A university robotics group needs a machine that carries small instruments through buildings where steps, kerbs and low platforms stop ordinary wheeled carriers. It is an articulated wheeled robot in three segments. It rolls on level floors, and climbs by lifting one segment while the other two stand. It is steered by radio and trails no cable.

It works indoors, in the dry, on hard floors, with people close by. It must stop every motor at one press of a button, and keep its posture when power is lost. It must sense obstacles ahead, and know when a lifted segment has touched down. It is recharged without being taken apart. The group's own technicians maintain it with hand tools.

One machine is wanted. It is a middle-priced prototype: cost matters, but less than working reliably.

The maker is a small prototype workshop with lathes, mills, saws, a router, printers, and welding and assembly benches. Outside firms cut and bend sheet, cast, forge, mould, extrude, cut gears, heat-treat, grind and make circuit boards. Catalogue parts are easy to get.

| Need | Target or limit |
|---|---|
| Step climbed | at least 150 mm |
| Instruments | 1 kg on each end segment |
| Rolling speed | at least 0.25 m/s |
| Bend followed on the floor | 1 m radius at the middle of the path |
| Width, segments in line | at most 600 mm |
| Length, drawn in for transport | at most 1.8 m |
| Mass without instruments | at most 30 kg |
| Supply | own battery, 25 V |
| Running time | 1 h at 200 W average |
| Quantity | 1 a year |

The designer's answer:

## What a 150 mm step asks for

I allow 20 mm of clearance, so a segment must rise 170 mm and stay level. It must then land with all its wheels past the edge, while its neighbour still stands in front of the step.

I estimate 5.7 kg for each end carriage, 7.4 for the middle one, 0.9 for each of four masts, 3.5 for each inner link and 2.5 for each outer link. That is 34.4 kg, or 36.4 with instruments.

The third carriage is the counterweight. With both arms equally extended, the mass centre lies over the middle carriage, 181 mm inside its outer axle.

## Arms that place a carriage

| Option | At 170 mm lift | Verdict |
|---|---|---|
| One straight 540 mm link per arm | Slopes 18° down when the middle is up, so its pivot must stand about 70 mm above the plate; reach is fixed | Two joints fewer, but the standing carriages must roll to bring the lifted one forward |
| Two 420 mm links per arm | Inner link at 65°, outer at 30°: 420 × (0.906 − 0.5) = 171 mm | Chosen: reach goes from 480 to 793 mm with the others at rest |

At that posture the reach is 541 mm and the carriage centres are 605 mm apart. With the standing deck's rim against the step, the lifted carriage's centre is 345 mm past the edge. Its tyres reach back 231 mm, so it lands whole.

## Standing on an edge, turning on the spot

Four 100 mm wheels on axles 252 mm apart would leave 152 mm between tyres, where a step's edge can let the belly down. I use six axles, at 57, 126 and 181 mm either side of centre. The widest gap is 14 mm.

Twelve wheels so close cannot be steered singly, so the whole carriage turns under its mast, and the tyres skid. The decks are round, 520 mm across. At 480 mm reach they clear each other by 24 mm with the arm straight ahead, and by 7 mm with it swivelled 47°.

One worm gearmotor and five toothed belts drive each carriage. A motor per axle would add fifteen gearmotors to a machine already over its mass limit.

## Torque at every axis

The hardest case for the arm is a lifted middle carriage, with the arm taken as straight and the end carriage standing on its outer axle. The arm passes 104 N to that carriage: 104 × 0.84 m, less 23 N m for the links' own weight, is 65 N m. The outer axle adds 178 N × 0.18 m = 32 N m at each joint.

| Axis | Needed | Given |
|---|---|---|
| Shoulder | 97 N m | 115 N m |
| Elbow | 71 N m | 115 N m |
| Wrist | 32 N m | 115 N m |
| Swivel, half the weight on the carriage, friction 0.75 | 178 N × 0.75 × 0.167 m = 22 N m | 31 N m |
| Wheels | rolling drag, and 119 N × 0.75 × 0.167 m / 1 m = 15 N a carriage for skidding in the 1 m bend | 2.5 N m, or 50 N a carriage |

**Arm joints.** A linear actuator on a 60 mm lever would need about 2.4 kN near the ends of a 95° swing, and would lie outside the link. A 150 mm gearmotor set across a 100 mm link would stick out. So the motor lies along the tube and drives through bevel gears 18:27 and spur pairs 13:34 and 13:40, a ratio of 12.07. Its 12 N m becomes 115 at 80% efficiency. At 38 kg the shoulder would need 97 × 1.1 = 107 N m, and the 80% is my estimate: a loaded cartridge must prove it.

One cartridge serves all six joints. It costs weight at the wrist, but saves a second design. The last gear sees 115 / 0.030 = 3.8 kN, hence case-hardened teeth. The near pivot bearing takes 3.2 kN while only rocking, so it is a spherical plain bearing.

**Swivels.** An 8 N m worm gearmotor drives a 14:58 pair. It could draw a finger in with 31 / 0.036 = 860 N, so a printed guard closes round each pinion and leaves no gap over 3 mm. The hollow spindle runs in bearings 72 mm apart, in the deck and the top plate, which turn 115 N m into 1.6 kN at each. Its 25 mm outside and 20 mm bore give 127 MPa, without the notch at its 0.3 mm fillet; fatigue there is to be worked out.

**Links.** Two gearmotors, 36 mm across at their heads, lie side by side in the inner link, which sets the 100 × 50 mm tube. With 2 mm walls it sees about 15 MPa at its windows.

**Touchdown.** Three hinged feelers on each carriage hang 14 mm below the tyres. The floor swings their tails out of optical switches.

## Making one machine

At one a year nothing earns a mould or a die. Flat parts are laser-cut; tenons locate the uprights and hangers.

| Pieces | Material | Process and what it asks |
|---|---|---|
| Decks | 7075-T6 | laser; jig-drilled, edges chamfered on the router |
| Top plates, uprights, hangers, brackets, horns | 6061-T6 | laser; holes drilled and tapped afterwards, hangers' bearing seats bored |
| Feelers | 7075-T6 | laser |
| Battery straps and stops, sensor brackets | 5052-H32 | laser and bend; holes drilled after bending |
| Mast feet, cheeks, side plates, steadies | 7075-T6 | milled; a side plate's three bores in one set-up |
| Bulkheads | 6061-T6 | milled |
| Links | 6061-T6 box section | sawn, milled on four sides |
| Nut bars, horn spacers | 6061-T6 | sawn, tapped |
| Wheels, bearing housings | 6061-T6 | turned; wheels also milled and broached |
| Guard sockets | 7075-T6 | turned |
| Spindles, axles, pivot pins, guard rods | 42CrMo4 | turned or sawn, ground |
| Swivel gears and pinions | 42CrMo4 | hobbed, hardened, bores ground |
| Joint and counter gears, countershafts | 16MnCr5 | hobbed, case-hardened, fits ground |
| Caps, magnet holders | brass C360 | turned |
| Bushes | phosphor bronze | turned |
| Tyres; pad; ducts; combs | NBR; foam; PVC; acetal | cut; cut; sawn; laser |
| Pinion guards | ABS | printed |
| Circuit boards | FR4 | etched and assembled outside |

Bought: thirteen gearmotors, bevel pairs, belts, pulleys, idlers, bearings, liners, battery, radio, sensors, switches and fasteners.

## Power and cables without a loop outside

The 25.2 V, 9 Ah battery hangs under the middle deck and charges through a socket in the top plate. A 7 mm trunk and 5 mm motor cables run up each shoulder spindle, past the gears in a duct, and through the links. The trunk goes on down the wrist spindle. Cables leave the spindles on their axes, so swivelling only twists them.

The stop button drops the two relays that feed all the motors and applies the brakes, while the logic stays on.

## Order of assembly, and getting back in

1. Fit the plain uprights, lower bearing housings, motor and idlers to each deck.
2. Build the axles on the bench and set them in from the short to the long. Each endless belt goes over its axles' ends while the hangers are loose.
3. Add the headed uprights, boards and battery, then the top plate with its mast or masts and their pinion guards.
4. Slide tested cartridges into the links, then pin the arms together from the middle outward.
5. Draw in the cables before fitting their plugs.

Four screws free the battery from below, once its lead is unplugged from the power board. A cartridge comes out of its link whole once its motor is unplugged and its pivot pin and wall screws are out; at shoulder and elbow the angle sensor and its glued magnet holder must come off first. Replacing an inner belt means loosening axles, which is the price of endless belts.

## Against the brief

The model that follows has no guards over the joint gears yet, and too few obstacle sensors. Both must be put right in it, and the mass agreed, before it is released.

| Target | Verdict |
|---|---|
| 150 mm step | Met by geometry, with 20 mm under the tyres and 6 mm under the hanging feelers; balance to be tested |
| 1 kg on each end | Met by the joints; there are no fixing holes, so instruments are strapped through the plate's openings |
| 0.25 m/s | Met: 57 rpm × 0.314 m = 0.30 m/s |
| 1 m bend | Swivels need about 20° and have 47°; skidding to be tested |
| 600 mm wide | Met: 520 mm |
| 1.8 m long | Met: 2 × 544 + 520 = 1,608 mm |
| 30 kg | **Missed**: about 34.4 kg, and nothing cheap saves 4.4 kg; with a tenth more for the joint gears' guards and the error in my estimates it is 34.4 × 1.1 = 38 kg: will the group accept that? |
| 25 V; 1 h at 200 W | Voltage met; with 8 Ah, 25.2 × 8 = 202 Wh would leave no reserve, so the battery has 9 Ah: 25.2 × 9 = 227 Wh; time is to be tested |
| Stop, and posture held | Arms have spring brakes, whose rating must be confirmed against 107 / (12.07 × 246) = 0.036 N m at the motor, swivels self-locking worms; wheels have no brake, so their gearmotors have self-locking worms too; at the swivels' 39% efficiency, 40 W × 0.39 / 6.0 rad/s = 2.6 N m is left at 57 rpm, and I count on 2.5; to be tested |
| Touchdown and obstacles sensed | Feelers and infrared sensors fitted; to be tested; the one narrow beam at each end, 138 mm up, misses what lies lower or to its side, so sensors must be added |
| People close by | **Missed**: fingers can reach the joint gears, and hands can be caught between decks that close to 7 mm and between folding links; limits on reach or force must be worked out |
| Steered by radio | Modem fitted; range to be tested |
| Hand tools | Not shown: a way to draw the pressed pivot pins by hand is to be found |
| Middle price | Not costed; quotes are needed before release |

Weak spots, of which I accept all but the tipping and the reach of fingers into the joint gears:

- The robot can tip inside its joint ranges. Software must limit swivel against reach, and allow an end to lift only with the other arm within 5° of straight behind; these limits must be written and proved before people come near.
- A carriage bearing more than about 70% of the weight cannot be skidded round.
- The end belts run on fixed centres and cannot be tensioned.
- Gears are greased, and open but for the guards round the swivel pinions, which suits only clean, dry rooms. Fingers can reach the joint gears, so fixed guards must close them off; their clearance over the full swing is to be worked out, and they add some mass.

design.py (build123d, millimetres) builds the pieces and their assembly, and ends with product, the parts list, where each made piece names the folder of its shop programs. Its other words: bodies: what moves as one, the first standing still; joins: how the copies of a body hold; joints: a tree, each at 0 in the pose drawn; stops: copies that meet at the end of a range; couples: gears, screws, belts and cables; cables: drawn only; order: each copy with the way it comes from, and how far; show: about six seconds of the product at work; yearly: how many are made in a year; spec: the ratings, loads, sizes and flows of such a product; drives: what moves each axis; tools: tool points with their payload. Part 1 of 3:

FILE: design.py
"""Three-carriage stepping robot: three twelve-wheeled carriages, joined by two geared two-link arms."""

import math
from collections import defaultdict

from build123d import *


# ---------------------------------------------------------------- pose
middle_lift = 180
middle_heading = -4
arm_pose = {  # swivel off the middle carriage's axis, shoulder above level, end carriage off its arm
    "left": (33, 30, 43),
    "right": (-12, 21, 1),
}

# ---------------------------------------------------------------- axes
swivel_range = (-47, 47)  # from stop to stop
link_elevation = (-10, 85)  # inner link above level
elbow_bend = (30, 120)
wrist_elevation = (-5, 90)  # outer link above the end carriage's top plate, which it would meet at -10
# An end carriage is lifted only with the other arm within 5 degrees of straight behind, and with its own arm swivelled by no more than
# 47 degrees up to 500 reach, 30 up to 600, 20 up to 700 and 10 at full reach: the mass centre then stays 24 inside the standing wheels.
# So it does under a lifted middle carriage, whose centre is kept within 250 of the line between the end carriages' centres.
# The controller also keeps 480 of reach between carriages whose heights overlap, and never raises both inner links above 80 degrees at once.

# ---------------------------------------------------------------- fits and fasteners
lead_in = 0.5
C, c = -lead_in, -0.3  # a negative corner radius is a chamfer
edge_break = 0.3  # milled on the cut edges of decks, top plates and links, which are too large to be tumbled
running = 0.04  # off the shaft
interference = {6: 0.03, 12: 0.02, 14: 0.05, 18: 0.05, 28: 0.09}  # on the shaft, by its diameter
dowel_fit = 0.02  # a dowel's hole is reamed this much under size in the piece that keeps it, and over size in the one that comes off
seat_grip = 0.015  # bearing seats are N7
end_play = 0.1
slot_play = 0.2
pitches = {2: 0.4, 3: 0.5, 4: 0.7, 5: 0.8, 6: 1}
clearance = {2: 2.4, 3: 3.4, 4: 4.5, 5: 5.5, 6: 6.6}
sink_ratio = 2.24  # ISO 10642 head

# bore, outside, width, outside of the inner ring
axle_bearing = (8, 16, 5, 10.6)  # 688
swivel_bearing = (25, 37, 7, 28.6)  # 6805
# The pivots only rock, under 3.2 kN: GE12C spherical plain bearings, static rating 28 kN. Bore, outside, outer ring's width, ball
pivot_bearing = (12, 22, 7, 18)

# ---------------------------------------------------------------- carriage frame
plate_t = 4
deck_d, deck_rim, deck_spoke = 520, 12, 14
deck_z = 103
upright_w, upright_t, upright_h = 20, 6, 71
upright_screw, upright_tenon = -3, (4, 10)
upright_head, headed = (16, 27), (30, -153)  # a gusset under the top plate, on the uprights at these x
tenon_h = 3
deck_top = deck_z + plate_t
top_z = deck_top + upright_h
frame_h = top_z + plate_t
uprights = [(-180, 44), (-153, 78), (-84, 118), (30, 136), (153, 78), (180, 44)]  # mirrored in the end carriages
top_corners = [(193, 52), (167, 86), (98, 126), (45, 143)]
deck_field = [(208, 74), (165, 96), (112, 126), (108, 172)]  # the deck is open between this field and its rim
deck_spokes = (12, 55)  # degrees either side of the long axis
panel_at, stop_hole, switch_hole = (112, -92), 22.5, 20.5  # IEC 60947 22 mm operator, 20 mm round rocker
jack_at, jack_hole = (124, -64), 8.2  # 5.5 x 2.1 charging socket
guard_d, guard_at, guard_foot = 6, (-68, -160), 46
guard_socket_d, guard_socket_h, guard_spigot = 17, 8, 14
shoulder_x = 58

# ---------------------------------------------------------------- wheels and axles
wheel_d, wheel_w, tread = 100, 14, 3
axle_z = wheel_d / 2
axles = {"Long axle": (57, 145), "Medium axle": (126, 95), "Short axle": (181, 45)}  # from the centre, half track
axle_d = axle_bearing[0]
rim_d, rim_bore = wheel_d - 2 * tread - 0.1, 90
web = (2.5, 4)
hub_d, hub_out, hub_nose_d = 18, 8, 10.4
pad_d, pad_r, pad_hole, rim_hole, rim_hole_r = 17, 28, 6, 4, 39
drive_d, drive_flats, drive_from = 6, 5, 2  # two flats on the axle's end turn the wheel
drive_play = 0.15  # off the flats, which are milled in two set-ups; the cap clamps the hub against the axle's shoulder
axle_end = hub_out - 0.2
wheel_travel = 20  # until a wheel is off its axle
cap_d, cap_t = 14, 2.5
hanger_w, hanger_t, hanger_out = 22, 8, 9  # its outer face lies 9 inside the wheel's middle
hanger_screw, hanger_tenon = -4.5, (4, 9)
hanger_h = deck_z - axle_z
hanger_slot, hanger_slot_y = (24, 10), 26
third_hangers = {"Long axle": -44, "Medium axle": 12}  # y of the hanger that takes the pull of a belt in mid-span

feeler_t, feeler_w, feeler_l, feeler_slant = 3, 13, 70, 35
feeler_eye, feeler_tail, feeler_tail_w, feeler_swing = 6.2, 70, 8, 32
feeler_slide = 28  # the eye is a slot: an edge, or a floor that grips, pushes the toe back inside the tyre
feeler_out = hub_out + 0.2
feelers = {("Short axle", -1): -1, ("Long axle", 1): -1, ("Short axle", 1): 1}  # axle, its end of the carriage: the way the toe points
feeler_turn = {"left": 0, "middle": 0, "right": 180}  # the right carriage has its feelers on the far side
switch_l, switch_w, switch_t = 20, 10, 6.4  # slotted optical switch
switch_holes, switch_play, switch_offset, switch_fork = 9.5, 1, 5, (8, 5)

# ---------------------------------------------------------------- wheel drive
belt_pitch, belt_w, belt_back, belt_cord, belt_tooth = 5, 9, 1.7, 0.57, (3, 2)  # 5MGT
large_teeth, small_teeth = 24, 18
pulley_w, pulley_hub_d, pulley_hub_l, pulley_flange = 14, 20, 7, 2.7
hub_pin, pulley_pin_z = 2.5, pulley_w / 2 + pulley_hub_l / 2
motor_belt_y, side_belt_y, end_belt_y = -120, -60, 0
wheel_motor_z, wheel_motor_y = 126.5, -104
wheel_gearbox = (-38, 30, 32, 34)  # from x, to x, high, thick
wheel_motor_holes = [(x, y) for x in (-24, 24) for y in (-10, 10)]  # a key reaches all four past pulley and belt
wheel_motor_d, wheel_motor_end, wheel_motor_rise = 34, -112, 4
idler_x, idler_z, idler_y = 95, 119, -50
bracket_t, belt_adjust, belt_way = 6, 5, 11  # belt_way: room to slip a belt over a mounted pulley
motor_bracket_span, motor_bracket_screws = (-46, 40), (-40, 34)
idler_bracket_w, idler_bracket_screws = 28, (-9, 9)

# ---------------------------------------------------------------- swivel
spindle_d, spindle_bore, spindle_seat_d, spindle_head_d, spindle_head_h = swivel_bearing[0], 20, 28, 31, 1  # 127 MPa at 115 N m
spindle_foot, spindle_fillet = 98, 0.3
flat_depth, flat_w = 0.5, 8
key_w, key_l, key_depth = 4, 12, 1.5  # DIN 6885 A, sunk less than usual in the spindle's wall
circlip_groove, circlip_t = 23.9, 1.2  # DIN 471 25 x 1.2
housing_d, housing_t, housing_spigot, housing_bore, housing_pcd = 57, 6, 41, 33.5, 50
swivel_module, swivel_teeth, swivel_pinion_teeth = 1.25, 58, 14
swivel_centres = swivel_module * (swivel_teeth + swivel_pinion_teeth) / 2
swivel_gear_z, swivel_gear_t, swivel_hub_d, swivel_hub_l, swivel_recess = 141, 8, 35, 11, (61, 6)
swivel_pinion_t, swivel_pinion_hub, swivel_shaft_d, swivel_pin = 10, (14, 7), 8, 3
swivel_gearbox = (-16, 34, 38, 28)  # from x, to x, wide, thick
swivel_motor_holes = [(x, y) for x in (-11, 28) for y in (-12, 12)]
swivel_motor_d, swivel_motor_end, swivel_plug_x = 27, 84, 62
# The pinion's guard, from the pinion's axis and the top plate: from x, to x; width inside; depth; where its low and high walls end
pinion_guard_t, pinion_guard_x, pinion_guard_w, pinion_guard_h, pinion_guard_walls = 2.5, (-12.5, 15), 40, 50, (40, 28.5)
pinion_guard_foot, pinion_guard_screws = 34, [(1, -28), (1, 28)]
post_d, post_head = 5, 8.5  # the mast's foot meets the head of this screw at both ends of the swivel
index_r, index_angle, home_r = 31.5, 120, 33.5  # a magnet in the foot passes over the home switch in mid-range

# ---------------------------------------------------------------- masts and links
link_l, link_w, link_h, link_wall = 420, 100, 50, 2
inside_w, inside_h = link_w - 2 * link_wall, link_h - 2 * link_wall
nose_r, nose_l, mouth, elbow_mouth = 14, 22, 36, 45
link_slot = (120, 220, 26)
plug_window = (115, 160, 8, 40)  # in the inner link, over the plug of each motor
link_screw_x, cheek_screw_x, cheek_dowels = 71, 54, (62.5, 79.5)
mast_h, mast_lead, mast_gap = 52, 3, 1
foot_l, foot_h, foot_dowels = 40, 18.5, 14
cheek_t, cheek_in = 10, 31.5
cheek_l, cheek_h, cheek_slot = 94, inside_h - slot_play, (24, 88, 20)
cheek_bore, cheek_floor = 19, (cheek_t - pivot_bearing[2]) / 2
mast_horn = (-26, -38, 60)  # inner edge, outer edge, tip
horn_t, horn_knee, horn_post = 6, 55, (62, 76.5)
horn_eye, horn_spacer_at, horn_spacer_d, stay_screw_x, stay_foot = (16, 80), (56, 58), 10, 134, 4
nut_bar, nut_bar_end = 6, 8  # a square bar under the wall takes the horns' screws

# ---------------------------------------------------------------- gear cartridge, the same in all six joints
# All its teeth are case-hardened to 60 HRC, good for 600 MPa at the root, reversing, and 1500 MPa on the flank without end; the robot
# makes fewer than 100 000 strokes, for which the flanks bear 2400. At 115 N m (Lewis, Hertz with the contact ratio):
#   joint gear 3830 N, 350 and 1470 MPa; counter gear 1950 N, 310 and 1400 MPa; bevel pair 1060 N, 320 and 1260 MPa.
backlash, shift = 0.08, 0.4  # spur pinions are shifted out by this many modules, and their gears in
joint_module, joint_teeth, output_teeth = 1.5, 40, 13
joint_gear_t, joint_gear_bore, joint_gear_holes, joint_gear_hole_d = 22, 24, 19.5, 7
joint_gear_y, joint_gear_recess = cheek_in - joint_gear_t, (47, 14)
dowel_d = 5
counter_module, counter_teeth, input_teeth = 1.25, 34, 13
bevel_module, bevel_teeth, bevel_pinion_teeth, bevel_face = 1.5, 27, 18, 8
output_x = joint_module * (joint_teeth + output_teeth) / 2
input_x = output_x + counter_module * (counter_teeth + input_teeth) / 2
# The cartridge clears the extrusion's side walls and corner radii; its height is milled to suit the tube as measured.
cartridge_w = inside_w - 1
side_t, side_l, side_h, side_boss = 5.5, 112, inside_h - slot_play, (15, 0.4)
side_y = cartridge_w / 2 - side_t
large_bush, small_bush, bush_flange_t = (14, 18, 21), (10, 14, 16), 2.5  # bore, outside, flange
liner_wall, liner_l = 1, side_t + bush_flange_t  # PTFE-lined, ISO 3547: they bear 140 MPa, and carry 35
bush_closure = 0.03  # a bush's bore shrinks this much when it is pressed in
shaft_shoulder, shoulder_r = side_y - bush_flange_t - end_play, 0.5
pivot_d, pivot_bore, pivot_lock = pivot_bearing[0], 6, 120  # set screws lock the pin, this far round from the link
output_d, output_collar_d, output_pinion = 14, 15.5, (joint_gear_y, 31)
counter_gear_y, counter_gear_t, counter_hub_d, counter_hub_l, counter_pin = -16, 15, 20, 8, 4.5  # its hub lies toward the side plate
counter_recess = (31, 7)
counter_seat_y, counter_pin_y = counter_gear_y - counter_recess[1], counter_gear_y - counter_gear_t - counter_hub_l / 2
input_d, input_collar_d, input_pinion = 12, 13, (-31.5, -15.5)
bevel_hub_d, bevel_hub_y, bevel_pin, bevel_pin_y = 20, -6, 3.5, -2
motor_y, bevel_pinion_back, bevel_pinion_screw, motor_key = 19, 31, 27, 15
steady_x, steady_t, steady_l, steady_w, steady_foot = 77.5, 4, 18, 36, 6  # the bearing beyond the bevel pinion
steady_nose_r, steady_slope, steady_dowel_d, steady_dowels, steady_bush = 6.5, 35, 4, 13, (10, 6)
bulkhead_x, bulkhead_t, bulkhead_let_in, bulkhead_screws = 101, 8, 1, 16.5
bulkhead_window = (-30, -19, 26)
duct_x, duct_y, duct_z, duct_w, duct_h, duct_wall, duct_r = 24, -7, 11, 16, 11.5, 1, 2.5  # it leads the cables past the gears
motor_d, motor_l, motor_socket = 32, 150, (16, 10, 8)
head_d, head_l, motor_pilot, motor_pcd, motor_shaft = 36, 58, 22, 28, (8, 33)  # 36 mm planetary head
puck_d, puck_t, puck_screws, puck_recess = 36, 10, 14, (12, 4.5)
grommet_at, grommet_hole = (122, 0), 8  # the sensor's lead enters the link behind the gears
magnet_d, magnet_h = 6, 3
holder_d, holder_h, holder_stem = 9, 6, (4, 5)  # brass: it keeps the sensor's magnet 3 clear of the steel shaft
home_switch, home_screws = (-4, 18, 8, 5), (5, 14)  # from x, to x, wide, high, about its Hall element
wrist_home = (4, 15)  # that element, from the wrist's output shaft

# ---------------------------------------------------------------- electrics
board_t, spacer_h = 1.6, 7
board_z = deck_top + spacer_h
drive_board, drive_board_at, board_margin = (110, 72), (57, 75), 5
drive_sockets = {
    "feed": (-30, 28), "bus": (-13, 28), "radio": (38, 29), "swivel": (-39, -28), "home": (-27, -29), "range": (-16, -29), "stop": (-5, -29),
    "feeler 1": (5, -29), "feeler 2": (15, -29), "feeler 3": (25, -29), "wheels": (38, -28),
}
under_sockets = {"trunk": (0, 17), "arm 1": (-11, -8), "arm 2": (11, -8)}  # they face down through the deck
comb_t, comb_w, comb_post, comb_squeeze, comb_screws = 3, 36, 15, 0.4, [(0, -29), (0, 32)]
power_board, power_board_at = (54, 116), (141, 12)
power_sockets = {
    "left feed": (-13, 41), "right feed": (13, 41), "left bus": (-9, 53), "right bus": (9, 53),
    "switch": (-9, -52), "charge": (9, -52), "battery": (0, -34),
}
battery_l, battery_w, battery_h, battery_y = 204, 68, 38, 16  # 7S3P, 18650 cells
pad_t, pad_squeeze, battery_corner = 3, 1, 9
strap_t, strap_w, strap_ys, strap_screw_x, strap_l = 1.5, 16, (-30, 46), 45, 102
end_stop_t, end_stop_w, end_stop_h, end_stop_foot, end_stop_screws = 2, 28, 24, 16, [(-11, -8), (-11, 8)]
radio_at, radio_size, radio_holes = (-14, 146), (34, 22, 9), 42
sensor_z, sensor_holes, sensor_l, sensor_h, sensor_t = 138, 37, 44.5, 13, 1.5  # GP2Y0A21 outline
sensor_bracket_t, sensor_bracket_w, sensor_foot, sensor_screws = 2, 46, 20, (-14, 14)
sensor_x = {"middle": 195, "end": 176}
stop_head_d, stop_h, stop_neck_d, stop_block = 40, 49, 21, (30, 40)
battery_lead_d, feed_d, trunk_d, arm_cable_d, motor_cable_d, lead_d = 8, 7, 7, 5, 4, 2.5

X, Y, Z = Vector(1, 0, 0), Vector(0, 1, 0), Vector(0, 0, 1)
BASE = (Align.CENTER, Align.CENTER, Align.MIN)
HANGING = (Align.CENTER, Align.CENTER, Align.MAX)
BOTH = (-1, 1)


# ================================================================ sketching and drilling
def polar(r, angle):
    return r * math.cos(math.radians(angle)), r * math.sin(math.radians(angle))


def frame(origin, z=Z, x=None):
    return Location(Plane(origin=origin, x_dir=x, z_dir=z))


def point(at, *p):
    return (at * Pos(*p)).position


def way(at, v):
    return point(at, v) - at.position


def corner(before, at, after, radius):
    """Start, middle and end of the arc that rounds a corner; a chamfer has no middle."""
    back, on = (before - at).normalized(), (after - at).normalized()
    if radius < 0:
        return at - back * radius, None, at - on * radius
    half = math.radians(back.get_angle(on)) / 2
    reach = radius / math.tan(half)
    return at + back * reach, at + (back + on).normalized() * (radius / math.sin(half) - radius), at + on * reach


def outline(corners):
    """A sketch through (x, y) or (x, y, corner radius)."""
    points = [Vector(p[0], p[1]) for p in corners]
    turns = [
        corner(points[k - 1], at, points[(k + 1) % len(points)], p[2]) if len(p) > 2 else (at, None, at)
        for k, (p, at) in enumerate(zip(corners, points))
    ]
    with BuildSketch() as sketch:
        with BuildLine():
            for (start, middle, end), following in zip(turns, turns[1:] + turns[:1]):
                if middle is not None:
                    ThreePointArc(start, middle, end)
                elif (end - start).length > 1e-6:
                    Line(start, end)
                if (following[0] - end).length > 1e-6:
                    Line(end, following[0])
        make_face()
    return sketch.sketch


def window(x0, x1, y0, y1, radius):
    return outline([(x0, y0, radius), (x1, y0, radius), (x1, y1, radius), (x0, y1, radius)])


def four_quarters(corners, radius):
    """The corners of a figure that is symmetric about both axes, from those of its first quarter."""
    half = corners + [(-x, y) for x, y in reversed(corners)]
    return [(x, y, radius) for x, y in half + [(-x, -y) for x, y in half]]


def holes(points, along, d, depth, **more):
    return dict(points=[Vector(p) for p in points], along=Vector(along), d=d, depth=depth, **more)


def cleared(points, along, size, depth, countersunk=False):
    sink = {"countersink": sink_ratio * size} if countersunk else {}
    return holes(points, along, clearance[size], depth, **sink)


def tapped(points, along, size, depth, blind=True):
    run_out = 3 * pitches[size] if blind else 0
    return holes(points, along, size - pitches[size], depth + run_out, tap=size, tap_depth=depth, blind=blind)


def cross_hole(z, pin, across):
    """A spring pin's hole through a shaft or a hub."""
    return holes([(across / 2, 0, z)], -X, pin, across)


def reamed(points, along, d, depth, blind=False):
    return holes(points, along, d - 0.2, depth, ream=d, blind=blind)


def drill(groups):
    """Cuts groups of holes into the part that is being built; a blind hole ends in the drill's point."""
    for hole in groups:
        radius, depth = hole.get("ream", hole["d"]) / 2, hole["depth"]
        with Locations(*[frame(p, hole["along"]) for p in hole["points"]]):
            Cylinder(radius, depth, align=BASE, mode=Mode.SUBTRACT)
            if "tap" in hole:
                Cylinder(hole["tap"] / 2, hole["tap_depth"], align=BASE, mode=Mode.SUBTRACT)
            if "countersink" in hole:
                Cone(hole["countersink"] / 2, 0, hole["countersink"] / 2, align=BASE, mode=Mode.SUBTRACT)
            if hole.get("blind"):
                with Locations((0, 0, depth)):
                    Cone(hole["d"] / 2, 0, 0.3 * hole["d"], align=BASE, mode=Mode.SUBTRACT)


def gap_flank(module, teeth, play, addendum, shifted=0):
    """Radius and half angle (degrees) of a gap between 20 degree involute teeth, from the root to the tip."""
    pressure, pitch_r = math.radians(20), module * teeth / 2
    base_r, root_r = pitch_r * math.cos(pressure), pitch_r - (1.25 - shifted) * module
    gap = (math.pi / 2 - 2 * shifted * math.tan(pressure)) * module + play

    def half_gap(r):
        roll = math.acos(min(base_r / r, 1))
        return math.degrees(gap / (2 * pitch_r) + math.tan(roll) - roll - math.tan(pressure) + pressure)

    start, end = max(base_r, root_r + 0.2 * module), pitch_r + (addendum + shifted) * module
    return [(r, half_gap(r)) for r in (root_r, start, (start + end) / 2, end)]


def shift_of(teeth):
    return shift if teeth < 17 else -shift


def toothed_ring(module, teeth, bore, z):
    """The section of a spur gear at height z, with a tooth on +x."""
    flank, pitch = gap_flank(module, teeth, backlash, 1, shift_of(teeth)), 360 / teeth
    sides = [[[polar(r, (k + 0.5) * pitch + side * half) for r, half in flank] for side in BOTH] for k in range(teeth)]
    with BuildSketch(Plane.XY.offset(z)) as sketch:
        edges = []
        for (falling, rising), (following, _) in zip(sides, sides[1:] + sides[:1]):
            edges += [Edge.make_three_point_arc(*falling[1:]), Edge.make_three_point_arc(*rising[1:])]
            edges += Wire.make_polygon([falling[1], falling[0], rising[0], rising[1]], close=False).edges()
            edges.append(Edge.make_line(rising[-1], following[-1]))
        add(Face(Wire(edges), [Wire.make_circle(bore / 2)]))
    return sketch.sketch


def tip_r(module, teeth):
    return module * (teeth / 2 + 1 + shift_of(teeth))


def pulley_r(teeth):
    return teeth * belt_pitch / (2 * math.pi) - belt_cord


# ================================================================ carriage frame
def spindles(kind):
    return (-shoulder_x, shoulder_x) if kind == "middle" else (0,)


def upright_way(kind):
    return 1 if kind == "middle" else -1


def upright_spots(kind, off_middle):
    return [(upright_way(kind) * (x + off_middle), side * y) for x, y in uprights for side in BOTH]


def hanger_spots():
    """Each hanger's middle, and the way along x in which its tenon lies."""
    at_wheels = [(end * x, side * (y - hanger_out - hanger_t / 2), -side) for x, y in axles.values() for end in BOTH for side in BOTH]
    return at_wheels + [(end * axles[name][0], y, 1) for name, y in third_hangers.items() for end in BOTH]


def housing_spots(x):
    return [(x + dx, dy) for dx, dy in (polar(housing_pcd / 2, angle) for angle in (90, 210, 330))]


def swivel_motor_frame(x):
    return Pos(x, 0, top_z) * Rot(0, 0, 180 if x < 0 else 0) * Pos(swivel_centres, 0, 0)


def post_spot(x):
    """The swivel's stop stands opposite its motor."""
    return point(swivel_motor_frame(x), -swivel_centres - (foot_l + post_head) / 2 / polar(1, swivel_range[1])[0], 0, plate_t)


def home_frame(x):
    """The swivel's home switch hangs under the top plate."""
    return frame((x + polar(home_r, index_angle)[0], polar(home_r, index_angle)[1], top_z), -Z, polar(1, index_angle - 90))


def end_stop_frame(end):
    """A stop at one end of the battery, under the deck."""
    return frame((0, battery_y + end * (battery_l / 2 + slot_play), deck_z), -Z, -end * Y)


def board_corners(size):
    return [(sx * (size[0] / 2 - board_margin), sy * (size[1] / 2 - board_margin)) for sx in BOTH for sy in BOTH]


def board_spots(kind):
    x, y = drive_board_at
    drives = [(drive_board, (end * x, y)) for end in (BOTH if kind == "middle" else (-1,))]
    return drives + ([(power_board, power_board_at)] if kind == "middle" else [])


def feeler_spots():
    """Each feeler's pivot (x, y at its mid-thickness) and the way its toe points."""
    return [(end * axles[axle][0], -axles[axle][1] - feeler_out - feeler_t / 2, toe) for (axle, end), toe in feelers.items()]


def switch_frame(x, y, toe):
    """A feeler's switch lies on the deck; the tail of a hanging feeler breaks its beam."""
    return frame((x + toe * (feeler_tail_w / 2 + switch_play), y - switch_offset, deck_top + switch_t / 2), toe * Z, toe * X)


def feeler_turns(kind):
    return (0,) if kind == "middle" else (0, 180)


switch_screws = [(switch_w - 3, side * switch_holes / 2) for side in BOTH]
sensor_foot_x = 6 - sensor_foot
bracket_screws = [Vector(x, wheel_motor_y - bracket_t / 2) for x in motor_bracket_screws]
bracket_screws += [Vector(end * idler_x + x, idler_y + bracket_t / 2) for end in BOTH for x in idler_bracket_screws]


def frame_holes(kind, z, along):
    """The screws that deck and top plate have in common; z is the outer face."""
    return [
        cleared([(*p, z) for p in upright_spots(kind, upright_screw)], along, 3, plate_t),
        cleared([(*p, z) for x in spindles(kind) for p in housing_spots(x)], along, 3, plate_t, countersunk=True),
    ]


def deck_holes(kind):
    threaded = [(x + dx, y + dy) for size, (x, y) in board_spots(kind) for dx, dy in board_corners(size)]
    threaded += [(end * (sensor_x[kind] + sensor_foot_x), y) for end in BOTH for y in sensor_screws]
    threaded += [(x + dx, y + dy) for size, (x, y) in board_spots(kind) if size == drive_board for dx, dy in comb_screws]
    if kind == "middle":
        threaded += [(side * strap_screw_x, y) for side in BOTH for y in strap_ys]
        threaded += [(p.X, p.Y) for end in BOTH for p in (point(end_stop_frame(end), screw) for screw in end_stop_screws)]
        threaded += [(radio_at[0] + side * radio_holes / 2, radio_at[1]) for side in BOTH]
    frames = [Rot(0, 0, turn) * switch_frame(*spot) for turn in feeler_turns(kind) for spot in feeler_spots()]
    switches = [(at * Pos(p)).position for at in frames for p in switch_screws]
    return frame_holes(kind, 0, Z) + [
        cleared(bracket_screws, Z, 3, plate_t),
        cleared([(x + way * hanger_screw, y) for x, y, way in hanger_spots()], Z, 4, plate_t),
        tapped(threaded, Z, 3, plate_t, blind=False),
        tapped([(p.X, p.Y) for p in switches], Z, 2, plate_t, blind=False),
        reamed([(side * guard_at[0], side * guard_at[1]) for side in BOTH], Z, guard_spigot, plate_t),
    ]


def frame_openings(kind):
    """Slots for the uprights' tenons and seats for the bearing housings."""
    with BuildSketch() as sketch:
        with Locations(*upright_spots(kind, sum(upright_tenon) / 2)):
            Rectangle(upright_tenon[1] - upright_tenon[0] + slot_play, upright_t + slot_play)
        with Locations(*[(x, 0) for x in spindles(kind)]):
            Circle((housing_spigot + slot_play) / 2)
    return sketch.sketch


deck_windows = {
    "both": [(-98, -16, 54, 100), (-42, 42, -88, -50), (56, 108, -108, -86), (-108, -56, -108, -86)],
    "middle": [(16, 98, 54, 100), (-165, -94, -38, 0), (-165, -114, 24, 68), (94, 165, -34, 0), (124, 158, 24, 58), (-24, 24, -40, 36)],
    "end": [(4, 108, 46, 106), (-154, -40, -34, 0), (40, 154, -34, 0), (-108, -40, 10, 36), (40, 108, 10, 36), (-165, -118, 24, 46), (118, 165, 24, 46)],
}


def deck(kind):
    windows = deck_windows["both"] + deck_windows[kind]
    swing = math.radians(feeler_swing)
    tail_travel = (deck_top - axle_z) * math.tan(swing) + feeler_tail_w / 2 / math.cos(swing)
    with BuildSketch() as openings:
        Circle(deck_d / 2 - deck_rim)
        add(outline(four_quarters(deck_field, 20)), mode=Mode.SUBTRACT)
        for angle in deck_spokes:
            for side in BOTH:
                Rectangle(deck_d, deck_spoke, rotation=side * angle, mode=Mode.SUBTRACT)
        fillet([v for v in openings.vertices() if math.hypot(v.X, v.Y) > deck_d / 2 - deck_rim - 1], 8)
    with BuildPart() as part:
        with BuildSketch():
            Circle(deck_d / 2)
            add(openings.sketch, mode=Mode.SUBTRACT)
            add(frame_openings(kind), mode=Mode.SUBTRACT)
            for sides in windows:
                add(window(*sides, 8), mode=Mode.SUBTRACT)
            with Locations(*[(x + way * sum(hanger_tenon) / 2, y) for x, y, way in hanger_spots()]):
                Rectangle(hanger_tenon[1] - hanger_tenon[0] + slot_play, hanger_t + slot_play, mode=Mode.SUBTRACT)
            # Belts and pulleys reach through the deck.
            with Locations((0, motor_belt_y)):
                RectangleRounded(92, belt_w + 3, 3, mode=Mode.SUBTRACT)
            with Locations((0, motor_belt_y - belt_way / 2)):
                RectangleRounded(32, pulley_w + 2 + belt_way, 1, mode=Mode.SUBTRACT)
            with Locations(*[(end * idler_x, side_belt_y) for end in BOTH]):
                RectangleRounded(68, pulley_w + 2, 2, mode=Mode.SUBTRACT)
            with Locations(*[(end * (idler_x - 6), side_belt_y - belt_way / 2) for end in BOTH]):
                RectangleRounded(44, pulley_w + belt_way, 2, mode=Mode.SUBTRACT)
            # The ends of these slots stop the feelers' tails.
            with PolarLocations(0, len(feeler_turns(kind))):
                with Locations(*[(x + toe * (feeler_tail_w / 2 - tail_travel) / 2, y) for x, y, toe in feeler_spots()]):
                    Rectangle(tail_travel + feeler_tail_w / 2, feeler_t + 1.5, mode=Mode.SUBTRACT)
        extrude(amount=plate_t)
        drill(deck_holes(kind))
    return part.part


def make_middle_deck():
    return deck("middle")


def make_end_deck():
    return deck("end")


def top_plate_holes(kind):
    motors = [(swivel_motor_frame(x) * Pos(p)).position for x in spindles(kind) for p in swivel_motor_holes]
    homes = [point(home_frame(x), screw, 0, 0) for x in spindles(kind) for screw in home_screws]
    guards = [point(swivel_motor_frame(x), *p, 0) for x in spindles(kind) for p in pinion_guard_screws]
    return frame_holes(kind, plate_t, -Z) + [
        cleared([(p.X, p.Y, plate_t) for p in motors], -Z, 3, plate_t, countersunk=True),
        tapped([(p.X, p.Y, plate_t) for p in homes + guards], -Z, 3, plate_t, blind=False),
        holes([(post_spot(x).X, 0, plate_t) for x in spindles(kind)], -Z, post_d + end_play, plate_t),
        *[holes([(*jack_at, plate_t)], -Z, jack_hole, plate_t)] * (kind == "middle"),
    ]


def top_plate(kind):
    bay = [(16, 41), (162, 41), (136, 72), (76, 104), (16, 124)]
    short_bay = [(16, 41), (88, 41), (88, 100), (16, 124)]
    # An end plate is closed beside its swivel motor, so that the pinion stays square to its gear while the carriage is skidded round
    bays = [(1, 1, bay), (-1, 1, bay), (-1, -1, bay), (1, -1, short_bay)] if kind == "middle" else [(-1, 1, bay), (-1, -1, bay)]
    windows = [(-176, -143, -28, 28), (143, 176, -28, 28)] if kind == "middle" else [(-176, -48, -28, 28), (120, 176, -28, 28)]
    with BuildPart() as part:
        with BuildSketch():
            add(outline(four_quarters(top_corners, 12)))
            add(frame_openings(kind), mode=Mode.SUBTRACT)
            for sx, sy, corners in bays:
                add(outline([(sx * x, sy * y, 8) for x, y in corners]), mode=Mode.SUBTRACT)
            for sides in windows:
                add(window(*sides, 8), mode=Mode.SUBTRACT)
            with Locations(panel_at):
                Circle((switch_hole if kind == "middle" else stop_hole) / 2, mode=Mode.SUBTRACT)
        extrude(amount=plate_t)
        drill(top_plate_holes(kind))
    return part.part


def make_middle_top_plate():
    return top_plate("middle")


def make_end_top_plate():
    return top_plate("end")


upright_holes = [
    tapped([(upright_screw, 0, upright_t / 2)], Y, 3, 8),
    tapped([(upright_screw, upright_h, upright_t / 2)], -Y, 3, 8),
    holes([(0, upright_h * k / 4, 0) for k in (1, 2, 3)], Z, 3.5, upright_t),
]


def make_upright():
    with BuildPart() as part:
        with BuildSketch():
            Rectangle(upright_w, upright_h, align=(Align.CENTER, Align.MIN))
            with Locations((sum(upright_tenon) / 2, upright_h / 2)):
                Rectangle(upright_tenon[1] - upright_tenon[0], upright_h + 2 * tenon_h)
        extrude(amount=upright_t)
        drill(upright_holes)
    return part.part


def make_headed_upright():
    plain = make_upright()
    with BuildPart() as part:
        add(plain)
        with Locations((upright_w / 2, upright_h, 0)):
            Box(*upright_head, upright_t, align=(Align.MIN, Align.MAX, Align.MIN))
    return part.part


def make_guard_rod():
    with BuildPart() as part:
        Cylinder((guard_d + interference[guard_d]) / 2, frame_h - guard_foot, align=BASE)
    return part.part


def hub_profile(bore, rim_r, face, hub_d, hub_l, *root_r):
    return [(bore / 2, 0, C), (rim_r, 0), (rim_r, face), (hub_d / 2, face, *root_r), (hub_d / 2, face + hub_l, C), (bore / 2, face + hub_l, C)]


def recessed(profile, d, depth):
    """A gear's profile with its first face turned hollow."""
    return [(profile[0][0], depth, C), (d / 2, depth, shoulder_r), (d / 2, 0, c), *profile[1:]]


guard_socket_profile = hub_profile(guard_d, guard_socket_d / 2, guard_socket_h, guard_spigot + interference[guard_spigot], plate_t)


def make_guard_socket():
    return turned(guard_socket_profile)


# ================================================================ running gear
hanger_holes = [tapped([(hanger_screw, hanger_h, hanger_t / 2)], -Y, 4, 10)]
hanger_bore, hanger_floor = 14, hanger_t - axle_bearing[2]


def bearing_seat(bearing, bore, thickness, floor):
    """Half section of a shouldered seat that opens at z = thickness."""
    r = (bearing[1] - seat_grip) / 2
    return [(0, 0), (bore / 2, 0), (bore / 2, floor), (r, floor), (r, thickness + c), (r - c, thickness), (0, thickness)]


def make_hanger():
    half = hanger_w / 2
    with BuildPart() as part:
        with BuildSketch():
            add(outline([(-half, -half, half), (half, -half, half), (half, hanger_h), (-half, hanger_h)]))
            with Locations((sum(hanger_tenon) / 2, hanger_h)):
                Rectangle(hanger_tenon[1] - hanger_tenon[0], 2 * tenon_h)
            with Locations((0, hanger_slot_y)):
                SlotOverall(*hanger_slot, rotation=90, mode=Mode.SUBTRACT)
        extrude(amount=hanger_t)
        with BuildSketch(Plane.XZ):
            add(outline(bearing_seat(axle_bearing, hanger_bore, hanger_t, hanger_floor)))
        revolve(axis=Axis.Z, mode=Mode.SUBTRACT)
        drill(hanger_holes)
    return part.part


# The pulleys of each axle: belt plane, teeth, the way the hub points.
axle_pulleys = {
    "Long axle": [(motor_belt_y, large_teeth, 1), (side_belt_y, small_teeth, -1)],
    "Medium axle": [(side_belt_y, small_teeth, -1), (end_belt_y, small_teeth, -1)],
    "Short axle": [(end_belt_y, small_teeth, -1)],
}


def axle_pin_holes(name):
    return [cross_hole(y + hub * pulley_pin_z, hub_pin, axle_d) for y, _, hub in axle_pulleys[name]]


def axle_profile(name):
    track = axles[name][1]
    seat = track - hanger_out + 0.5
    end = [
        (axle_d / 2, seat), (axle_d / 2 - running / 2, seat + 0.5), (axle_d / 2 - running / 2, track + drive_from, c),
        (drive_d / 2, track + drive_from), (drive_d / 2, track + axle_end, c), (0, track + axle_end),
    ]
    return [(r, -z, *edge) for r, z, *edge in reversed(end)] + end


def axle_holes(name):
    return [tapped([(0, 0, side * (axles[name][1] + axle_end))], -side * Z, 3, 9) for side in BOTH]


def axle(name):
    drive_l = axle_end - drive_from
    with BuildPart() as part:
        with BuildSketch(Plane.XZ):
            add(outline(axle_profile(name)))
        revolve(axis=Axis.Z)
        with GridLocations(drive_flats - drive_play + 2, 0, 2, 1):
            with Locations(*[(0, 0, side * (axles[name][1] + drive_from + drive_l / 2)) for side in BOTH]):
                Box(2, axle_d, drive_l, mode=Mode.SUBTRACT)
        drill(axle_holes(name) + axle_pin_holes(name))
    return part.part


def make_long_axle():
    return axle("Long axle")


def make_medium_axle():
    return axle("Medium axle")


def make_short_axle():
    return axle("Short axle")


hub_in = end_play - hanger_out
wheel_profile = [
    (axle_d / 2, hub_in, c), (hub_nose_d / 2, hub_in), (hub_nose_d / 2, -wheel_w / 2), (rim_d / 2, -wheel_w / 2, C),
    (rim_d / 2, wheel_w / 2, C), (hub_d / 2, wheel_w / 2), (hub_d / 2, hub_out, c), (drive_flats / 2, hub_out),
    (drive_flats / 2, drive_from), (axle_d / 2, drive_from),
]
wheel_pads = [polar(pad_r, angle) for angle in (90, 210, 330)]
wheel_holes = [
    holes([(*p, wheel_w / 2) for p in wheel_pads], -Z, pad_hole, wheel_w / 2 - web[0]),
    holes([(*polar(rim_hole_r, angle), web[1]) for angle in (30, 150, 270)], -Z, rim_hole, web[1] - web[0]),
]
wheel_slot = (drive_flats, drive_d + slot_play)


def make_wheel():
    with BuildPart() as part:
        with BuildSketch(Plane.XZ):
            add(outline(wheel_profile))
        revolve(axis=Axis.Z)
        with BuildSketch(Plane.XY.offset(web[1])):
            Circle(rim_bore / 2)
            Circle(hub_d / 2, mode=Mode.SUBTRACT)
            with Locations(*wheel_pads):
                Circle(pad_d / 2, mode=Mode.SUBTRACT)
        extrude(amount=wheel_w, mode=Mode.SUBTRACT)
        with BuildSketch(Plane.XY.offset(web[0])):
            Circle(rim_bore / 2)
            Circle(hub_d / 2, mode=Mode.SUBTRACT)
        extrude(amount=-wheel_w, mode=Mode.SUBTRACT)
        with Locations((0, 0, drive_from)):
            Box(*wheel_slot, hub_out, align=BASE, mode=Mode.SUBTRACT)
        drill(wheel_holes)
    return part.part


def make_tyre():
    with BuildPart() as part:
        Cylinder(wheel_d / 2, wheel_w)
        Cylinder(wheel_d / 2 - tread, wheel_w, mode=Mode.SUBTRACT)
    return part.part


feeler_neck = feeler_t + 0.4


def cap_profile(neck):
    """A hub cap; with a neck it is a feeler's pivot too."""
    bore, sink, top = clearance[3] / 2, sink_ratio * 3 / 2, neck + cap_t
    foot = [((feeler_eye - slot_play) / 2, 0, c), ((feeler_eye - slot_play) / 2, neck)] if neck else []
    return [(bore, 0), *foot, (cap_d / 2, neck), (cap_d / 2, top, -1), (sink, top), (bore, top - sink + bore)]


def turned(profile):
    with BuildPart() as part:
        with BuildSketch(Plane.XZ):
            add(outline(profile))
        revolve(axis=Axis.Z)
    return part.part


def make_hub_cap():
    return turned(cap_profile(0))


def make_feeler_cap():
    return turned(cap_profile(feeler_neck))


feeler_holes = [holes([polar(r, feeler_slant - 90) for r in (feeler_l - 1, feeler_l - 13)], Z, 4.5, feeler_t)]


def make_feeler():
    with BuildPart() as part:
        with BuildSketch():
            Circle(cap_d / 2 + 1)
            with Locations(polar(feeler_l / 2, feeler_slant - 90)):
                SlotCenterToCenter(feeler_l, feeler_w, rotation=feeler_slant - 90)
            Rectangle(feeler_tail_w, feeler_tail, align=(Align.CENTER, Align.MIN))
            with Locations(polar(feeler_slide / 2, feeler_slant - 90)):
                SlotCenterToCenter(feeler_slide, feeler_eye, rotation=feeler_slant - 90, mode=Mode.SUBTRACT)
        extrude(amount=feeler_t)
        drill(feeler_holes)
    return part.part


def bracket_holes(screws, foot):
    return [tapped([(x, foot, bracket_t / 2) for x in screws], Y, 3, 8)]


motor_bracket_holes = bracket_holes(motor_bracket_screws, deck_top - wheel_motor_z)
idler_bracket_holes = bracket_holes(idler_bracket_screws, deck_top - idler_z)


def make_motor_bracket():
    (x0, x1), foot = motor_bracket_span, deck_top - wheel_motor_z
    with BuildPart() as part:
        with BuildSketch():
            add(outline([(x0, foot), (x1, foot), (x1 - 6, 19, 8), (x0 + 6, 19, 8)]))
            SlotCenterToCenter(belt_adjust, 12, rotation=90, mode=Mode.SUBTRACT)
            with Locations(*wheel_motor_holes):
                SlotCenterToCenter(belt_adjust, clearance[4], rotation=90, mode=Mode.SUBTRACT)
        extrude(amount=bracket_t)
        drill(motor_bracket_holes)
    return part.part


def make_idler_bracket():
    half, foot = idler_bracket_w / 2, deck_top - idler_z
    with BuildPart() as part:
        with BuildSketch():
            add(outline([(-half, foot), (half, foot), (half, 11, 9), (-half, 11, 9)]))
            SlotCenterToCenter(belt_adjust, clearance[5], rotation=90, mode=Mode.SUBTRACT)
        extrude(amount=bracket_t)
        drill(idler_bracket_holes)
    return part.part


sensor_bracket_h = sensor_z - deck_top + sensor_h / 2
sensor_bracket_holes = [
    cleared([(sensor_foot_x, y, 0) for y in sensor_screws], Z, 3, sensor_bracket_t),
    cleared([(0, side * sensor_holes / 2, sensor_z - deck_top) for side in BOTH], -X, 3, sensor_bracket_t),
]


def angle_bracket(foot, high, wide, t, drilled):
    with BuildPart() as part:
        with BuildSketch(Plane.XZ):
            add(outline([(-foot, 0), (0, 0, 2 * t), (0, high), (-t, high), (-t, t, t), (-foot, t)]))
        extrude(amount=wide / 2, both=True)
        drill(drilled)
    return part.part


def make_sensor_bracket():
    return angle_bracket(sensor_foot, sensor_bracket_h, sensor_bracket_w, sensor_bracket_t, sensor_bracket_holes)


end_stop_holes = [cleared(end_stop_screws, Z, 3, end_stop_t)]


def make_battery_stop():
    return angle_bracket(end_stop_foot, end_stop_h, end_stop_w, end_stop_t, end_stop_holes)


strap_side, strap_h = battery_w / 2 + slot_play, battery_h + pad_t - pad_squeeze
strap_holes = [cleared([(side * strap_screw_x, 0, 0) for side in BOTH], -Z, 3, strap_t)]


def make_battery_strap():
    t = strap_t
    inner = [(strap_l / 2, 0), (strap_side, 0, 2 * t), (strap_side, -strap_h, t)]
    outer = [(strap_side + t, -strap_h - t, 2 * t), (strap_side + t, -t, t), (strap_l / 2, -t)]
    half = outer + inner
    with BuildPart() as part:
        with BuildSketch(Plane.XZ):
            add(outline(half + [(-x, *rest) for x, *rest in reversed(half)]))
        extrude(amount=strap_w / 2, both=True)
        drill(strap_holes)
    return part.part


pad_w = battery_w - 2 * battery_corner


def make_battery_pad():
    with BuildPart() as part:
        Box(pad_w, battery_l, pad_t, align=HANGING)
    return part.part


# ================================================================ swivel
housing_floor, housing_seat_r = plate_t - swivel_bearing[2], (swivel_bearing[1] - seat_grip) / 2
housing_profile = [
    (housing_bore / 2, -housing_t, c), (housing_d / 2, -housing_t, C), (housing_d / 2, 0, c), (housing_spigot / 2, 0),
    (housing_spigot / 2, plate_t, C), (housing_seat_r, plate_t, C), (housing_seat_r, housing_floor), (housing_bore / 2, housing_floor),
]
housing_holes = [tapped(housing_spots(0), -Z, 3, housing_t, blind=False)]


def make_bearing_housing():
    with BuildPart() as part:
        with BuildSketch(Plane.XZ):
            add(outline(housing_profile))
        revolve(axis=Axis.Z)
        drill(housing_holes)
    return part.part


# The spindle and the foot have their origin on the top plate.
foot_top = mast_gap + foot_h
foot_middle = mast_gap + foot_h / 2
circlip_z = deck_z - frame_h - end_play - circlip_t
spindle_seat_r = (spindle_seat_d + interference[spindle_seat_d]) / 2
spindle_profile = [
    (spindle_bore / 2, spindle_foot - frame_h, -1), (spindle_d / 2, spindle_foot - frame_h, C),
    (spindle_d / 2, circlip_z - end_play), (circlip_groove / 2, circlip_z - end_play),
    (circlip_groove / 2, circlip_z + circlip_t), (spindle_d / 2, circlip_z + circlip_t),
    (spindle_d / 2, 0, spindle_fillet), (spindle_seat_r, 0, c), (spindle_seat_r, foot_top), (spindle_head_d / 2, foot_top),
    (spindle_head_d / 2, foot_top + spindle_head_h, c), (spindle_bore / 2, foot_top + spindle_head_h, -1),
]
swivel_screw_z = swivel_gear_t + swivel_hub_l / 2
spindle_flats = [(spindle_d / 2, swivel_gear_z + swivel_screw_z - frame_h), (spindle_seat_d / 2, foot_middle)]
key_z = swivel_gear_z + (swivel_recess[1] + swivel_gear_t + swivel_hub_l) / 2 - frame_h
key_floor = spindle_d / 2 - key_depth
keyway_top = key_floor + key_w + slot_play


def make_spindle():
    with BuildPart() as part:
        with BuildSketch(Plane.XZ):
            add(outline(spindle_profile))
        revolve(axis=Axis.Z)
        with Locations(*[(-r, 0, z) for r, z in spindle_flats]):
            Box(2 * flat_depth, spindle_d, flat_w, mode=Mode.SUBTRACT)
        with BuildSketch(Plane((key_floor, 0, key_z), x_dir=Z, z_dir=X)):
            SlotOverall(key_l, key_w)
        extrude(amount=key_w, mode=Mode.SUBTRACT)
    return part.part


def spur_gear(profile, module, teeth, start, face, drilled):
    """A turned blank whose largest diameter has teeth."""
    core = tip_r(module, teeth) - 2.25 * module - 0.1
    with BuildPart() as part:
        with BuildSketch(Plane.XZ):
            add(outline([(min(r, core), *rest) for r, *rest in profile]))
        revolve(axis=Axis.Z)
        drill(drilled)
        extrude(toothed_ring(module, teeth, 2 * core - 0.1, start), amount=face, dir=Z)
    return part.part


swivel_gear_bore = spindle_d + running  # it slides on over the lower bearing's seat
swivel_gear_profile = recessed(hub_profile(swivel_gear_bore, tip_r(swivel_module, swivel_teeth), swivel_gear_t, swivel_hub_d, swivel_hub_l, shoulder_r), *swivel_recess)
swivel_gear_holes = [
    holes([(*polar(24, 18 + 36 * k), swivel_recess[1]) for k in range(10)], Z, 11, swivel_gear_t - swivel_recess[1]),
    tapped([(-swivel_hub_d / 2, 0, swivel_screw_z)], X, 4, (swivel_hub_d - spindle_d) / 2 + 1, blind=False),
]
swivel_pinion_pin = swivel_pinion_t + swivel_pinion_hub[1] / 2
swivel_pinion_profile = hub_profile(swivel_shaft_d, tip_r(swivel_module, swivel_pinion_teeth), swivel_pinion_t, *swivel_pinion_hub, shoulder_r)
swivel_pinion_holes = [cross_hole(swivel_pinion_pin, swivel_pin, swivel_pinion_hub[0])]


def make_swivel_gear():
    with BuildPart() as part:
        add(spur_gear(swivel_gear_profile, swivel_module, swivel_teeth, 0, swivel_gear_t, swivel_gear_holes))
        Box(keyway_top, key_w, swivel_gear_t + swivel_hub_l, align=(Align.MIN, Align.CENTER, Align.MIN), mode=Mode.SUBTRACT)
    return part.part


def make_swivel_pinion():
    return spur_gear(swivel_pinion_profile, swivel_module, swivel_pinion_teeth, 0, swivel_pinion_t, swivel_pinion_holes)


pinion_guard_holes = [cleared([(*p, 0) for p in pinion_guard_screws], -Z, 3, pinion_guard_t)]


def make_pinion_guard():
    """A box that hangs from the top plate round the pinion; the gear enters over its low wall."""
    (x0, x1), t, half, deep = pinion_guard_x, pinion_guard_t, pinion_guard_w / 2, pinion_guard_h
    section = [(half + t, -deep), (half + t, -t), (pinion_guard_foot, -t), (pinion_guard_foot, 0), (half, 0), (half, t - deep)]
    with BuildPart() as part:
        with BuildSketch(Plane.YZ.offset(x0)):
            add(outline(section + [(-y, z) for y, z in reversed(section)]))
        extrude(amount=x1 - x0)
        for x, inward, top in zip((x0, x1), (Align.MIN, Align.MAX), pinion_guard_walls):
            with Locations((x, 0, -deep)):
                Box(t, 2 * half + t, deep - top, align=(inward, Align.CENTER, Align.MIN))
        drill(pinion_guard_holes)
    return part.part


# ================================================================ masts and elbow forks
foot_holes = [
    *[tapped([(0, side * cheek_in, foot_middle)], -side * Y, 6, 12) for side in BOTH],
    *[reamed([(x * foot_dowels, side * cheek_in, foot_middle) for x in BOTH], -side * Y, dowel_d - dowel_fit, 12, blind=True) for side in BOTH],
    tapped([(-foot_l / 2, 0, foot_middle)], X, 5, (foot_l - spindle_seat_d) / 2 + 1, blind=False),
]
index_pockets = holes([(*polar(side * index_r, index_angle), mast_gap) for side in BOTH], Z, magnet_d + 0.1, magnet_h)


def make_mast_foot():
    with BuildPart() as part:
        with BuildSketch(Plane.XY.offset(mast_gap)):
            RectangleRounded(foot_l, 2 * cheek_in, 1)
            Circle(spindle_seat_d / 2, mode=Mode.SUBTRACT)
        extrude(amount=foot_h)
        chamfer(part.faces().sort_by(Axis.Z)[-1].inner_wires()[0].edges(), lead_in)
        drill([*foot_holes, index_pockets])
    return part.part


def gear_fixings(turn):
    """The joint gear's dowels and screws, for a gear whose working teeth face the angle turn."""
    return [[polar(joint_gear_holes, turn + 180 + side * angle) for side in BOTH] for angle in (67.5, 22.5)]


def cheek_holes(turn, hand):
    dowels, screws = ([(hand * x, y, cheek_t) for x, y in spots] for spots in gear_fixings(turn))
    return [reamed(dowels, -Z, dowel_d - dowel_fit, cheek_t), tapped(screws, -Z, 4, cheek_t, blind=False)]


mast_gear_turn, elbow_gear_turn = 45, 180
mast_eye = ((mast_horn[0] + mast_horn[1]) / 2, mast_horn[2] - 7)


def mast_cheek_holes(hand):
    y = foot_middle - mast_h
    return cheek_holes(mast_gear_turn, hand) + [
        reamed([(hand * (side * foot_dowels - mast_lead), y, cheek_t) for side in BOTH], -Z, dowel_d + dowel_fit, cheek_t),
        cleared([(-hand * mast_lead, y, cheek_t)], -Z, 6, cheek_t, countersunk=True),
        holes([(hand * mast_eye[0], mast_eye[1], cheek_t)], -Z, 4, cheek_t),
    ]


def make_right_mast_cheek():
    """The horn backs up the link when it stands upright."""
    inner, outer, tip = mast_horn
    foot = mast_gap - mast_h
    corners = [
        (-foot_l / 2 - mast_lead, foot, 1), (foot_l / 2 - mast_lead, foot, 1), (22, 22, 20), (inner, 22, 8),
        (inner, tip, 5), (outer, tip, 5), (outer - 3, 20, 40),
    ]
    with BuildPart() as part:
        extrude(outline(corners), amount=cheek_t, dir=Z)
        with BuildSketch(Plane.XZ):
            add(outline(bearing_seat(pivot_bearing, cheek_bore, cheek_t, cheek_floor)))
        revolve(axis=Axis.Z, mode=Mode.SUBTRACT)
        drill(mast_cheek_holes(1))
    return part.part


def make_left_mast_cheek():
    with BuildPart() as part:
        add(make_right_mast_cheek())
        mirror(about=Plane.YZ, mode=Mode.REPLACE)
    return part.part


elbow_cheek_holes = cheek_holes(elbow_gear_turn, 1) + [
    tapped([(x, side * cheek_h / 2, cheek_t / 2) for x in (cheek_screw_x, link_screw_x)], -side * Y, 3, 9) for side in BOTH
]
# These dowels pass the elbow's torque into the tube; they are driven on into the slot to take it apart
elbow_cheek_holes += [
    reamed([(x, side * cheek_h / 2, cheek_t / 2) for x in cheek_dowels], -side * Y, dowel_d - dowel_fit, (cheek_h - cheek_slot[2]) / 2 + 2) for side in BOTH
]


def make_elbow_cheek():
    half = cheek_h / 2
    with BuildPart() as part:
        with BuildSketch():
            add(outline([(-half, -half, half), (cheek_l, -half, 3), (cheek_l, half, 3), (-half, half, half)]))
            add(window(*cheek_slot[:2], -cheek_slot[2] / 2, cheek_slot[2] / 2, 6), mode=Mode.SUBTRACT)
        extrude(amount=cheek_t)
        with BuildSketch(Plane.XZ):
            add(outline(bearing_seat(pivot_bearing, cheek_bore, cheek_t, cheek_floor)))
        revolve(axis=Axis.Z, mode=Mode.SUBTRACT)
        drill(elbow_cheek_holes)
    return part.part


joint_gear_profile = recessed([
    (joint_gear_bore / 2, 0), (tip_r(joint_module, joint_teeth), 0),
    (tip_r(joint_module, joint_teeth), joint_gear_t), (joint_gear_bore / 2, joint_gear_t, C),
], *joint_gear_recess)
joint_gear_web = joint_gear_t - joint_gear_recess[1]
on_gear_back = lambda spots: [(*p, joint_gear_t) for p in spots]
joint_gear_drilling = [
    reamed(on_gear_back(gear_fixings(0)[0]), -Z, dowel_d + dowel_fit, joint_gear_web),
    cleared(on_gear_back(gear_fixings(0)[1]), -Z, 4, joint_gear_web),
    holes(on_gear_back(p for spots in gear_fixings(180) for p in spots), -Z, joint_gear_hole_d, joint_gear_web),
]


def make_joint_gear():
    return spur_gear(joint_gear_profile, joint_module, joint_teeth, 0, joint_gear_t, joint_gear_drilling)


pivot_r = (pivot_d + interference[pivot_d]) / 2  # m6 in the bearings' balls
pivot_profile = [(pivot_bore / 2, -link_w / 2), (pivot_r, -link_w / 2, C), (pivot_r, link_w / 2, C), (pivot_bore / 2, link_w / 2)]


def make_pivot_pin():
    return turned(pivot_profile)


# ================================================================ gear cartridge
# Its origin is the pivot; x runs into the link, y toward the side of the joint gear.
side_bores = [(0, pivot_d + running), (output_x, large_bush[1]), (input_x, small_bush[1])]
steady_screw_x = steady_x + steady_l / 2

side_plate_holes = [
    cleared([(bulkhead_x + bulkhead_t / 2, side * bulkhead_screws, 0) for side in BOTH], Z, 4, side_t, countersunk=True),
    cleared([(steady_screw_x, 0, 0)], Z, 4, side_t, countersunk=True),
    reamed([(steady_screw_x, side * steady_dowels, side_t) for side in BOTH], -Z, steady_dowel_d + dowel_fit, side_t),
    tapped([(output_x + wrist_home[0] + x, -wrist_home[1], 0) for x in home_screws], Z, 3, side_t, blind=False),
    *[tapped([(link_screw_x, side * side_h / 2, side_t / 2)], -side * Y, 3, 9) for side in BOTH],
    *[tapped([(*polar(nose_r, side * pivot_lock), side_t / 2)], polar(-1, side * pivot_lock), 3, nose_r - pivot_d / 2 + 1, blind=False) for side in BOTH],
]


def make_side_plate():
    half = [(side_l, side_h / 2, -1.5), (elbow_mouth - 2, side_h / 2, 6), (nose_l, nose_r, 10), (-nose_r, nose_r, nose_r)]
    with BuildPart() as part:
        extrude(outline(half + [(x, -y, r) for x, y, r in reversed(half)]), amount=side_t, dir=Z)
        # The boss bears on the inner ring of the pivot bearing.
        with Locations((0, 0, side_t)):
            Cylinder(side_boss[0] / 2, side_boss[1], align=BASE)
        with Locations((bulkhead_x + bulkhead_t / 2, 0, side_t)):
            Box(bulkhead_t + end_play, link_h, bulkhead_let_in, align=HANGING, mode=Mode.SUBTRACT)
        with BuildSketch():
            for x, d in side_bores:
                with Locations((x, 0)):
                    Circle(d / 2)
        extrude(amount=2 * side_t, mode=Mode.SUBTRACT)
        drill(side_plate_holes)
    return part.part


bulkhead_l = 2 * (side_y + bulkhead_let_in)
motor_screws = [polar(motor_pcd / 2, 45 + 90 * k) for k in range(4)]
bulkhead_holes = [
    cleared([(motor_y + x, y, bulkhead_t) for x, y in motor_screws], -Z, 3, bulkhead_t),
    *[tapped([(side * bulkhead_l / 2, y * bulkhead_screws, bulkhead_t / 2) for y in BOTH], -side * X, 4, 8.5) for side in BOTH],
]


def duct_notch(side):
    """The cable duct lies in either notch."""
    return window(duct_y - duct_w / 2 - end_play, duct_y + duct_w / 2 + end_play, side * duct_z, side * (side_h / 2 + 2 * duct_r), duct_r)


def make_bulkhead():
    x0, x1, high = bulkhead_window
    with BuildPart() as part:
        with BuildSketch():
            RectangleRounded(bulkhead_l, side_h, 1)
            add(window(x0, x1, -high / 2, high / 2, 5), mode=Mode.SUBTRACT)
            for side in BOTH:
                add(duct_notch(side), mode=Mode.SUBTRACT)
            with Locations((motor_y, 0)):
                Circle(motor_pilot / 2, mode=Mode.SUBTRACT)
        extrude(amount=bulkhead_t)
        drill(bulkhead_holes)
    return part.part


duct_l = bulkhead_x + bulkhead_t - duct_x
duct_section = [(duct_w / 2, 0, duct_r), (duct_w / 2, duct_h), (duct_w / 2 - duct_wall, duct_h), (duct_w / 2 - duct_wall, duct_wall, duct_r - duct_wall)]
duct_section += [(-y, *rest) for y, *rest in reversed(duct_section)]


def make_cable_duct():
    """A channel with its back to the gears; the link's wall closes it."""
    with BuildPart() as part:
        with BuildSketch(Plane.YZ):
            add(outline(duct_section))
        extrude(amount=duct_l)
    return part.part


steady_base = side_y - motor_y
steady_holes = [
    reamed([(0, 0, steady_t)], -Z, steady_bush[0], steady_t),
    reamed([(side * steady_dowels, steady_base, steady_l / 2) for side in BOTH], -Y, steady_dowel_d - dowel_fit, steady_foot),
    tapped([(0, steady_base, steady_l / 2)], -Y, 4, steady_foot, blind=False),
]


def make_pinion_steady():
    """It carries the end of the gearhead's shaft, and takes four fifths of the bevel pinion's side load off the gearhead."""
    slope, half = math.radians(steady_slope), steady_w / 2
    tip = -steady_nose_r / math.sin(slope)
    knee = tip + half / math.tan(slope)
    with BuildPart() as part:
        extrude(outline([(0, tip, steady_nose_r), (half, knee, 2), (half, steady_base, 1), (-half, steady_base, 1), (-half, knee, 2)]), amount=steady_l, dir=Z)
        with Locations((0, steady_base - steady_foot, steady_t)):
            Box(2 * steady_w, steady_w, steady_l, align=(Align.CENTER, Align.MAX, Align.MIN), mode=Mode.SUBTRACT)
        drill(steady_holes)
    return part.part


def bush_profile(bush):
    bore, outside, flange = (bush[0] + bush_closure) / 2, (bush[1] + interference[bush[1]]) / 2, bush[2] / 2
    return [(bore, -bush_flange_t, c), (flange, -bush_flange_t, c), (flange, 0), (outside, 0), (outside, side_t, C), (bore, side_t, c)]


def make_large_bush():
    return turned(bush_profile(large_bush))


def make_small_bush():
    return turned(bush_profile(small_bush))


def journal_d(bush):
    return bush[0] - 2 * liner_wall - running


def shaft_profile(bush, body):
    """A countershaft: a journal at each end of the body's corners."""
    r, end = journal_d(bush) / 2, cartridge_w / 2
    return [(0, -end), (r, -end, C), (r, -shaft_shoulder, shoulder_r), *body, (r, shaft_shoulder, shoulder_r), (r, end, C), (0, end)]


output_tip, input_tip = tip_r(joint_module, output_teeth), tip_r(counter_module, input_teeth)
output_seat_r, input_seat_r = (output_d - running / 2) / 2, (input_d - running / 2) / 2
output_shaft_profile = shaft_profile(large_bush, [
    (output_seat_r, -shaft_shoulder, c), (output_seat_r, counter_seat_y, shoulder_r), (output_collar_d / 2, counter_seat_y),
    (output_collar_d / 2, output_pinion[0], shoulder_r), (output_tip, output_pinion[0]), (output_tip, output_pinion[1]),
    (output_d / 2, output_pinion[1], shoulder_r), (output_d / 2, shaft_shoulder),
])
holder_hole = holes([(0, 0, -cartridge_w / 2)], Z, holder_stem[0], holder_stem[1] + 0.5, blind=True)
output_shaft_holes = [cross_hole(counter_pin_y, counter_pin, output_d)]
input_shaft_profile = shaft_profile(small_bush, [
    (input_d / 2, -shaft_shoulder), (input_d / 2, input_pinion[0], shoulder_r), (input_tip, input_pinion[0]), (input_tip, input_pinion[1]),
    (input_collar_d / 2, input_pinion[1], shoulder_r), (input_collar_d / 2, bevel_hub_y), (input_seat_r, bevel_hub_y), (input_seat_r, shaft_shoulder, c),
])
input_shaft_holes = [cross_hole(bevel_pin_y, bevel_pin, input_d)]
counter_gear_profile = recessed(hub_profile(output_d, tip_r(counter_module, counter_teeth), counter_gear_t, counter_hub_d, counter_hub_l, shoulder_r), *counter_recess)
counter_gear_holes = [cross_hole(counter_gear_y - counter_pin_y, counter_pin, counter_hub_d)]


def make_output_shaft():
    start, end = output_pinion
    return spur_gear(output_shaft_profile, joint_module, output_teeth, start, end - start, [*output_shaft_holes, holder_hole])


def make_input_shaft():
    start, end = input_pinion
    return spur_gear(input_shaft_profile, counter_module, input_teeth, start, end - start, input_shaft_holes)


def make_counter_gear():
    return spur_gear(counter_gear_profile, counter_module, counter_teeth, 0, counter_gear_t, counter_gear_holes)
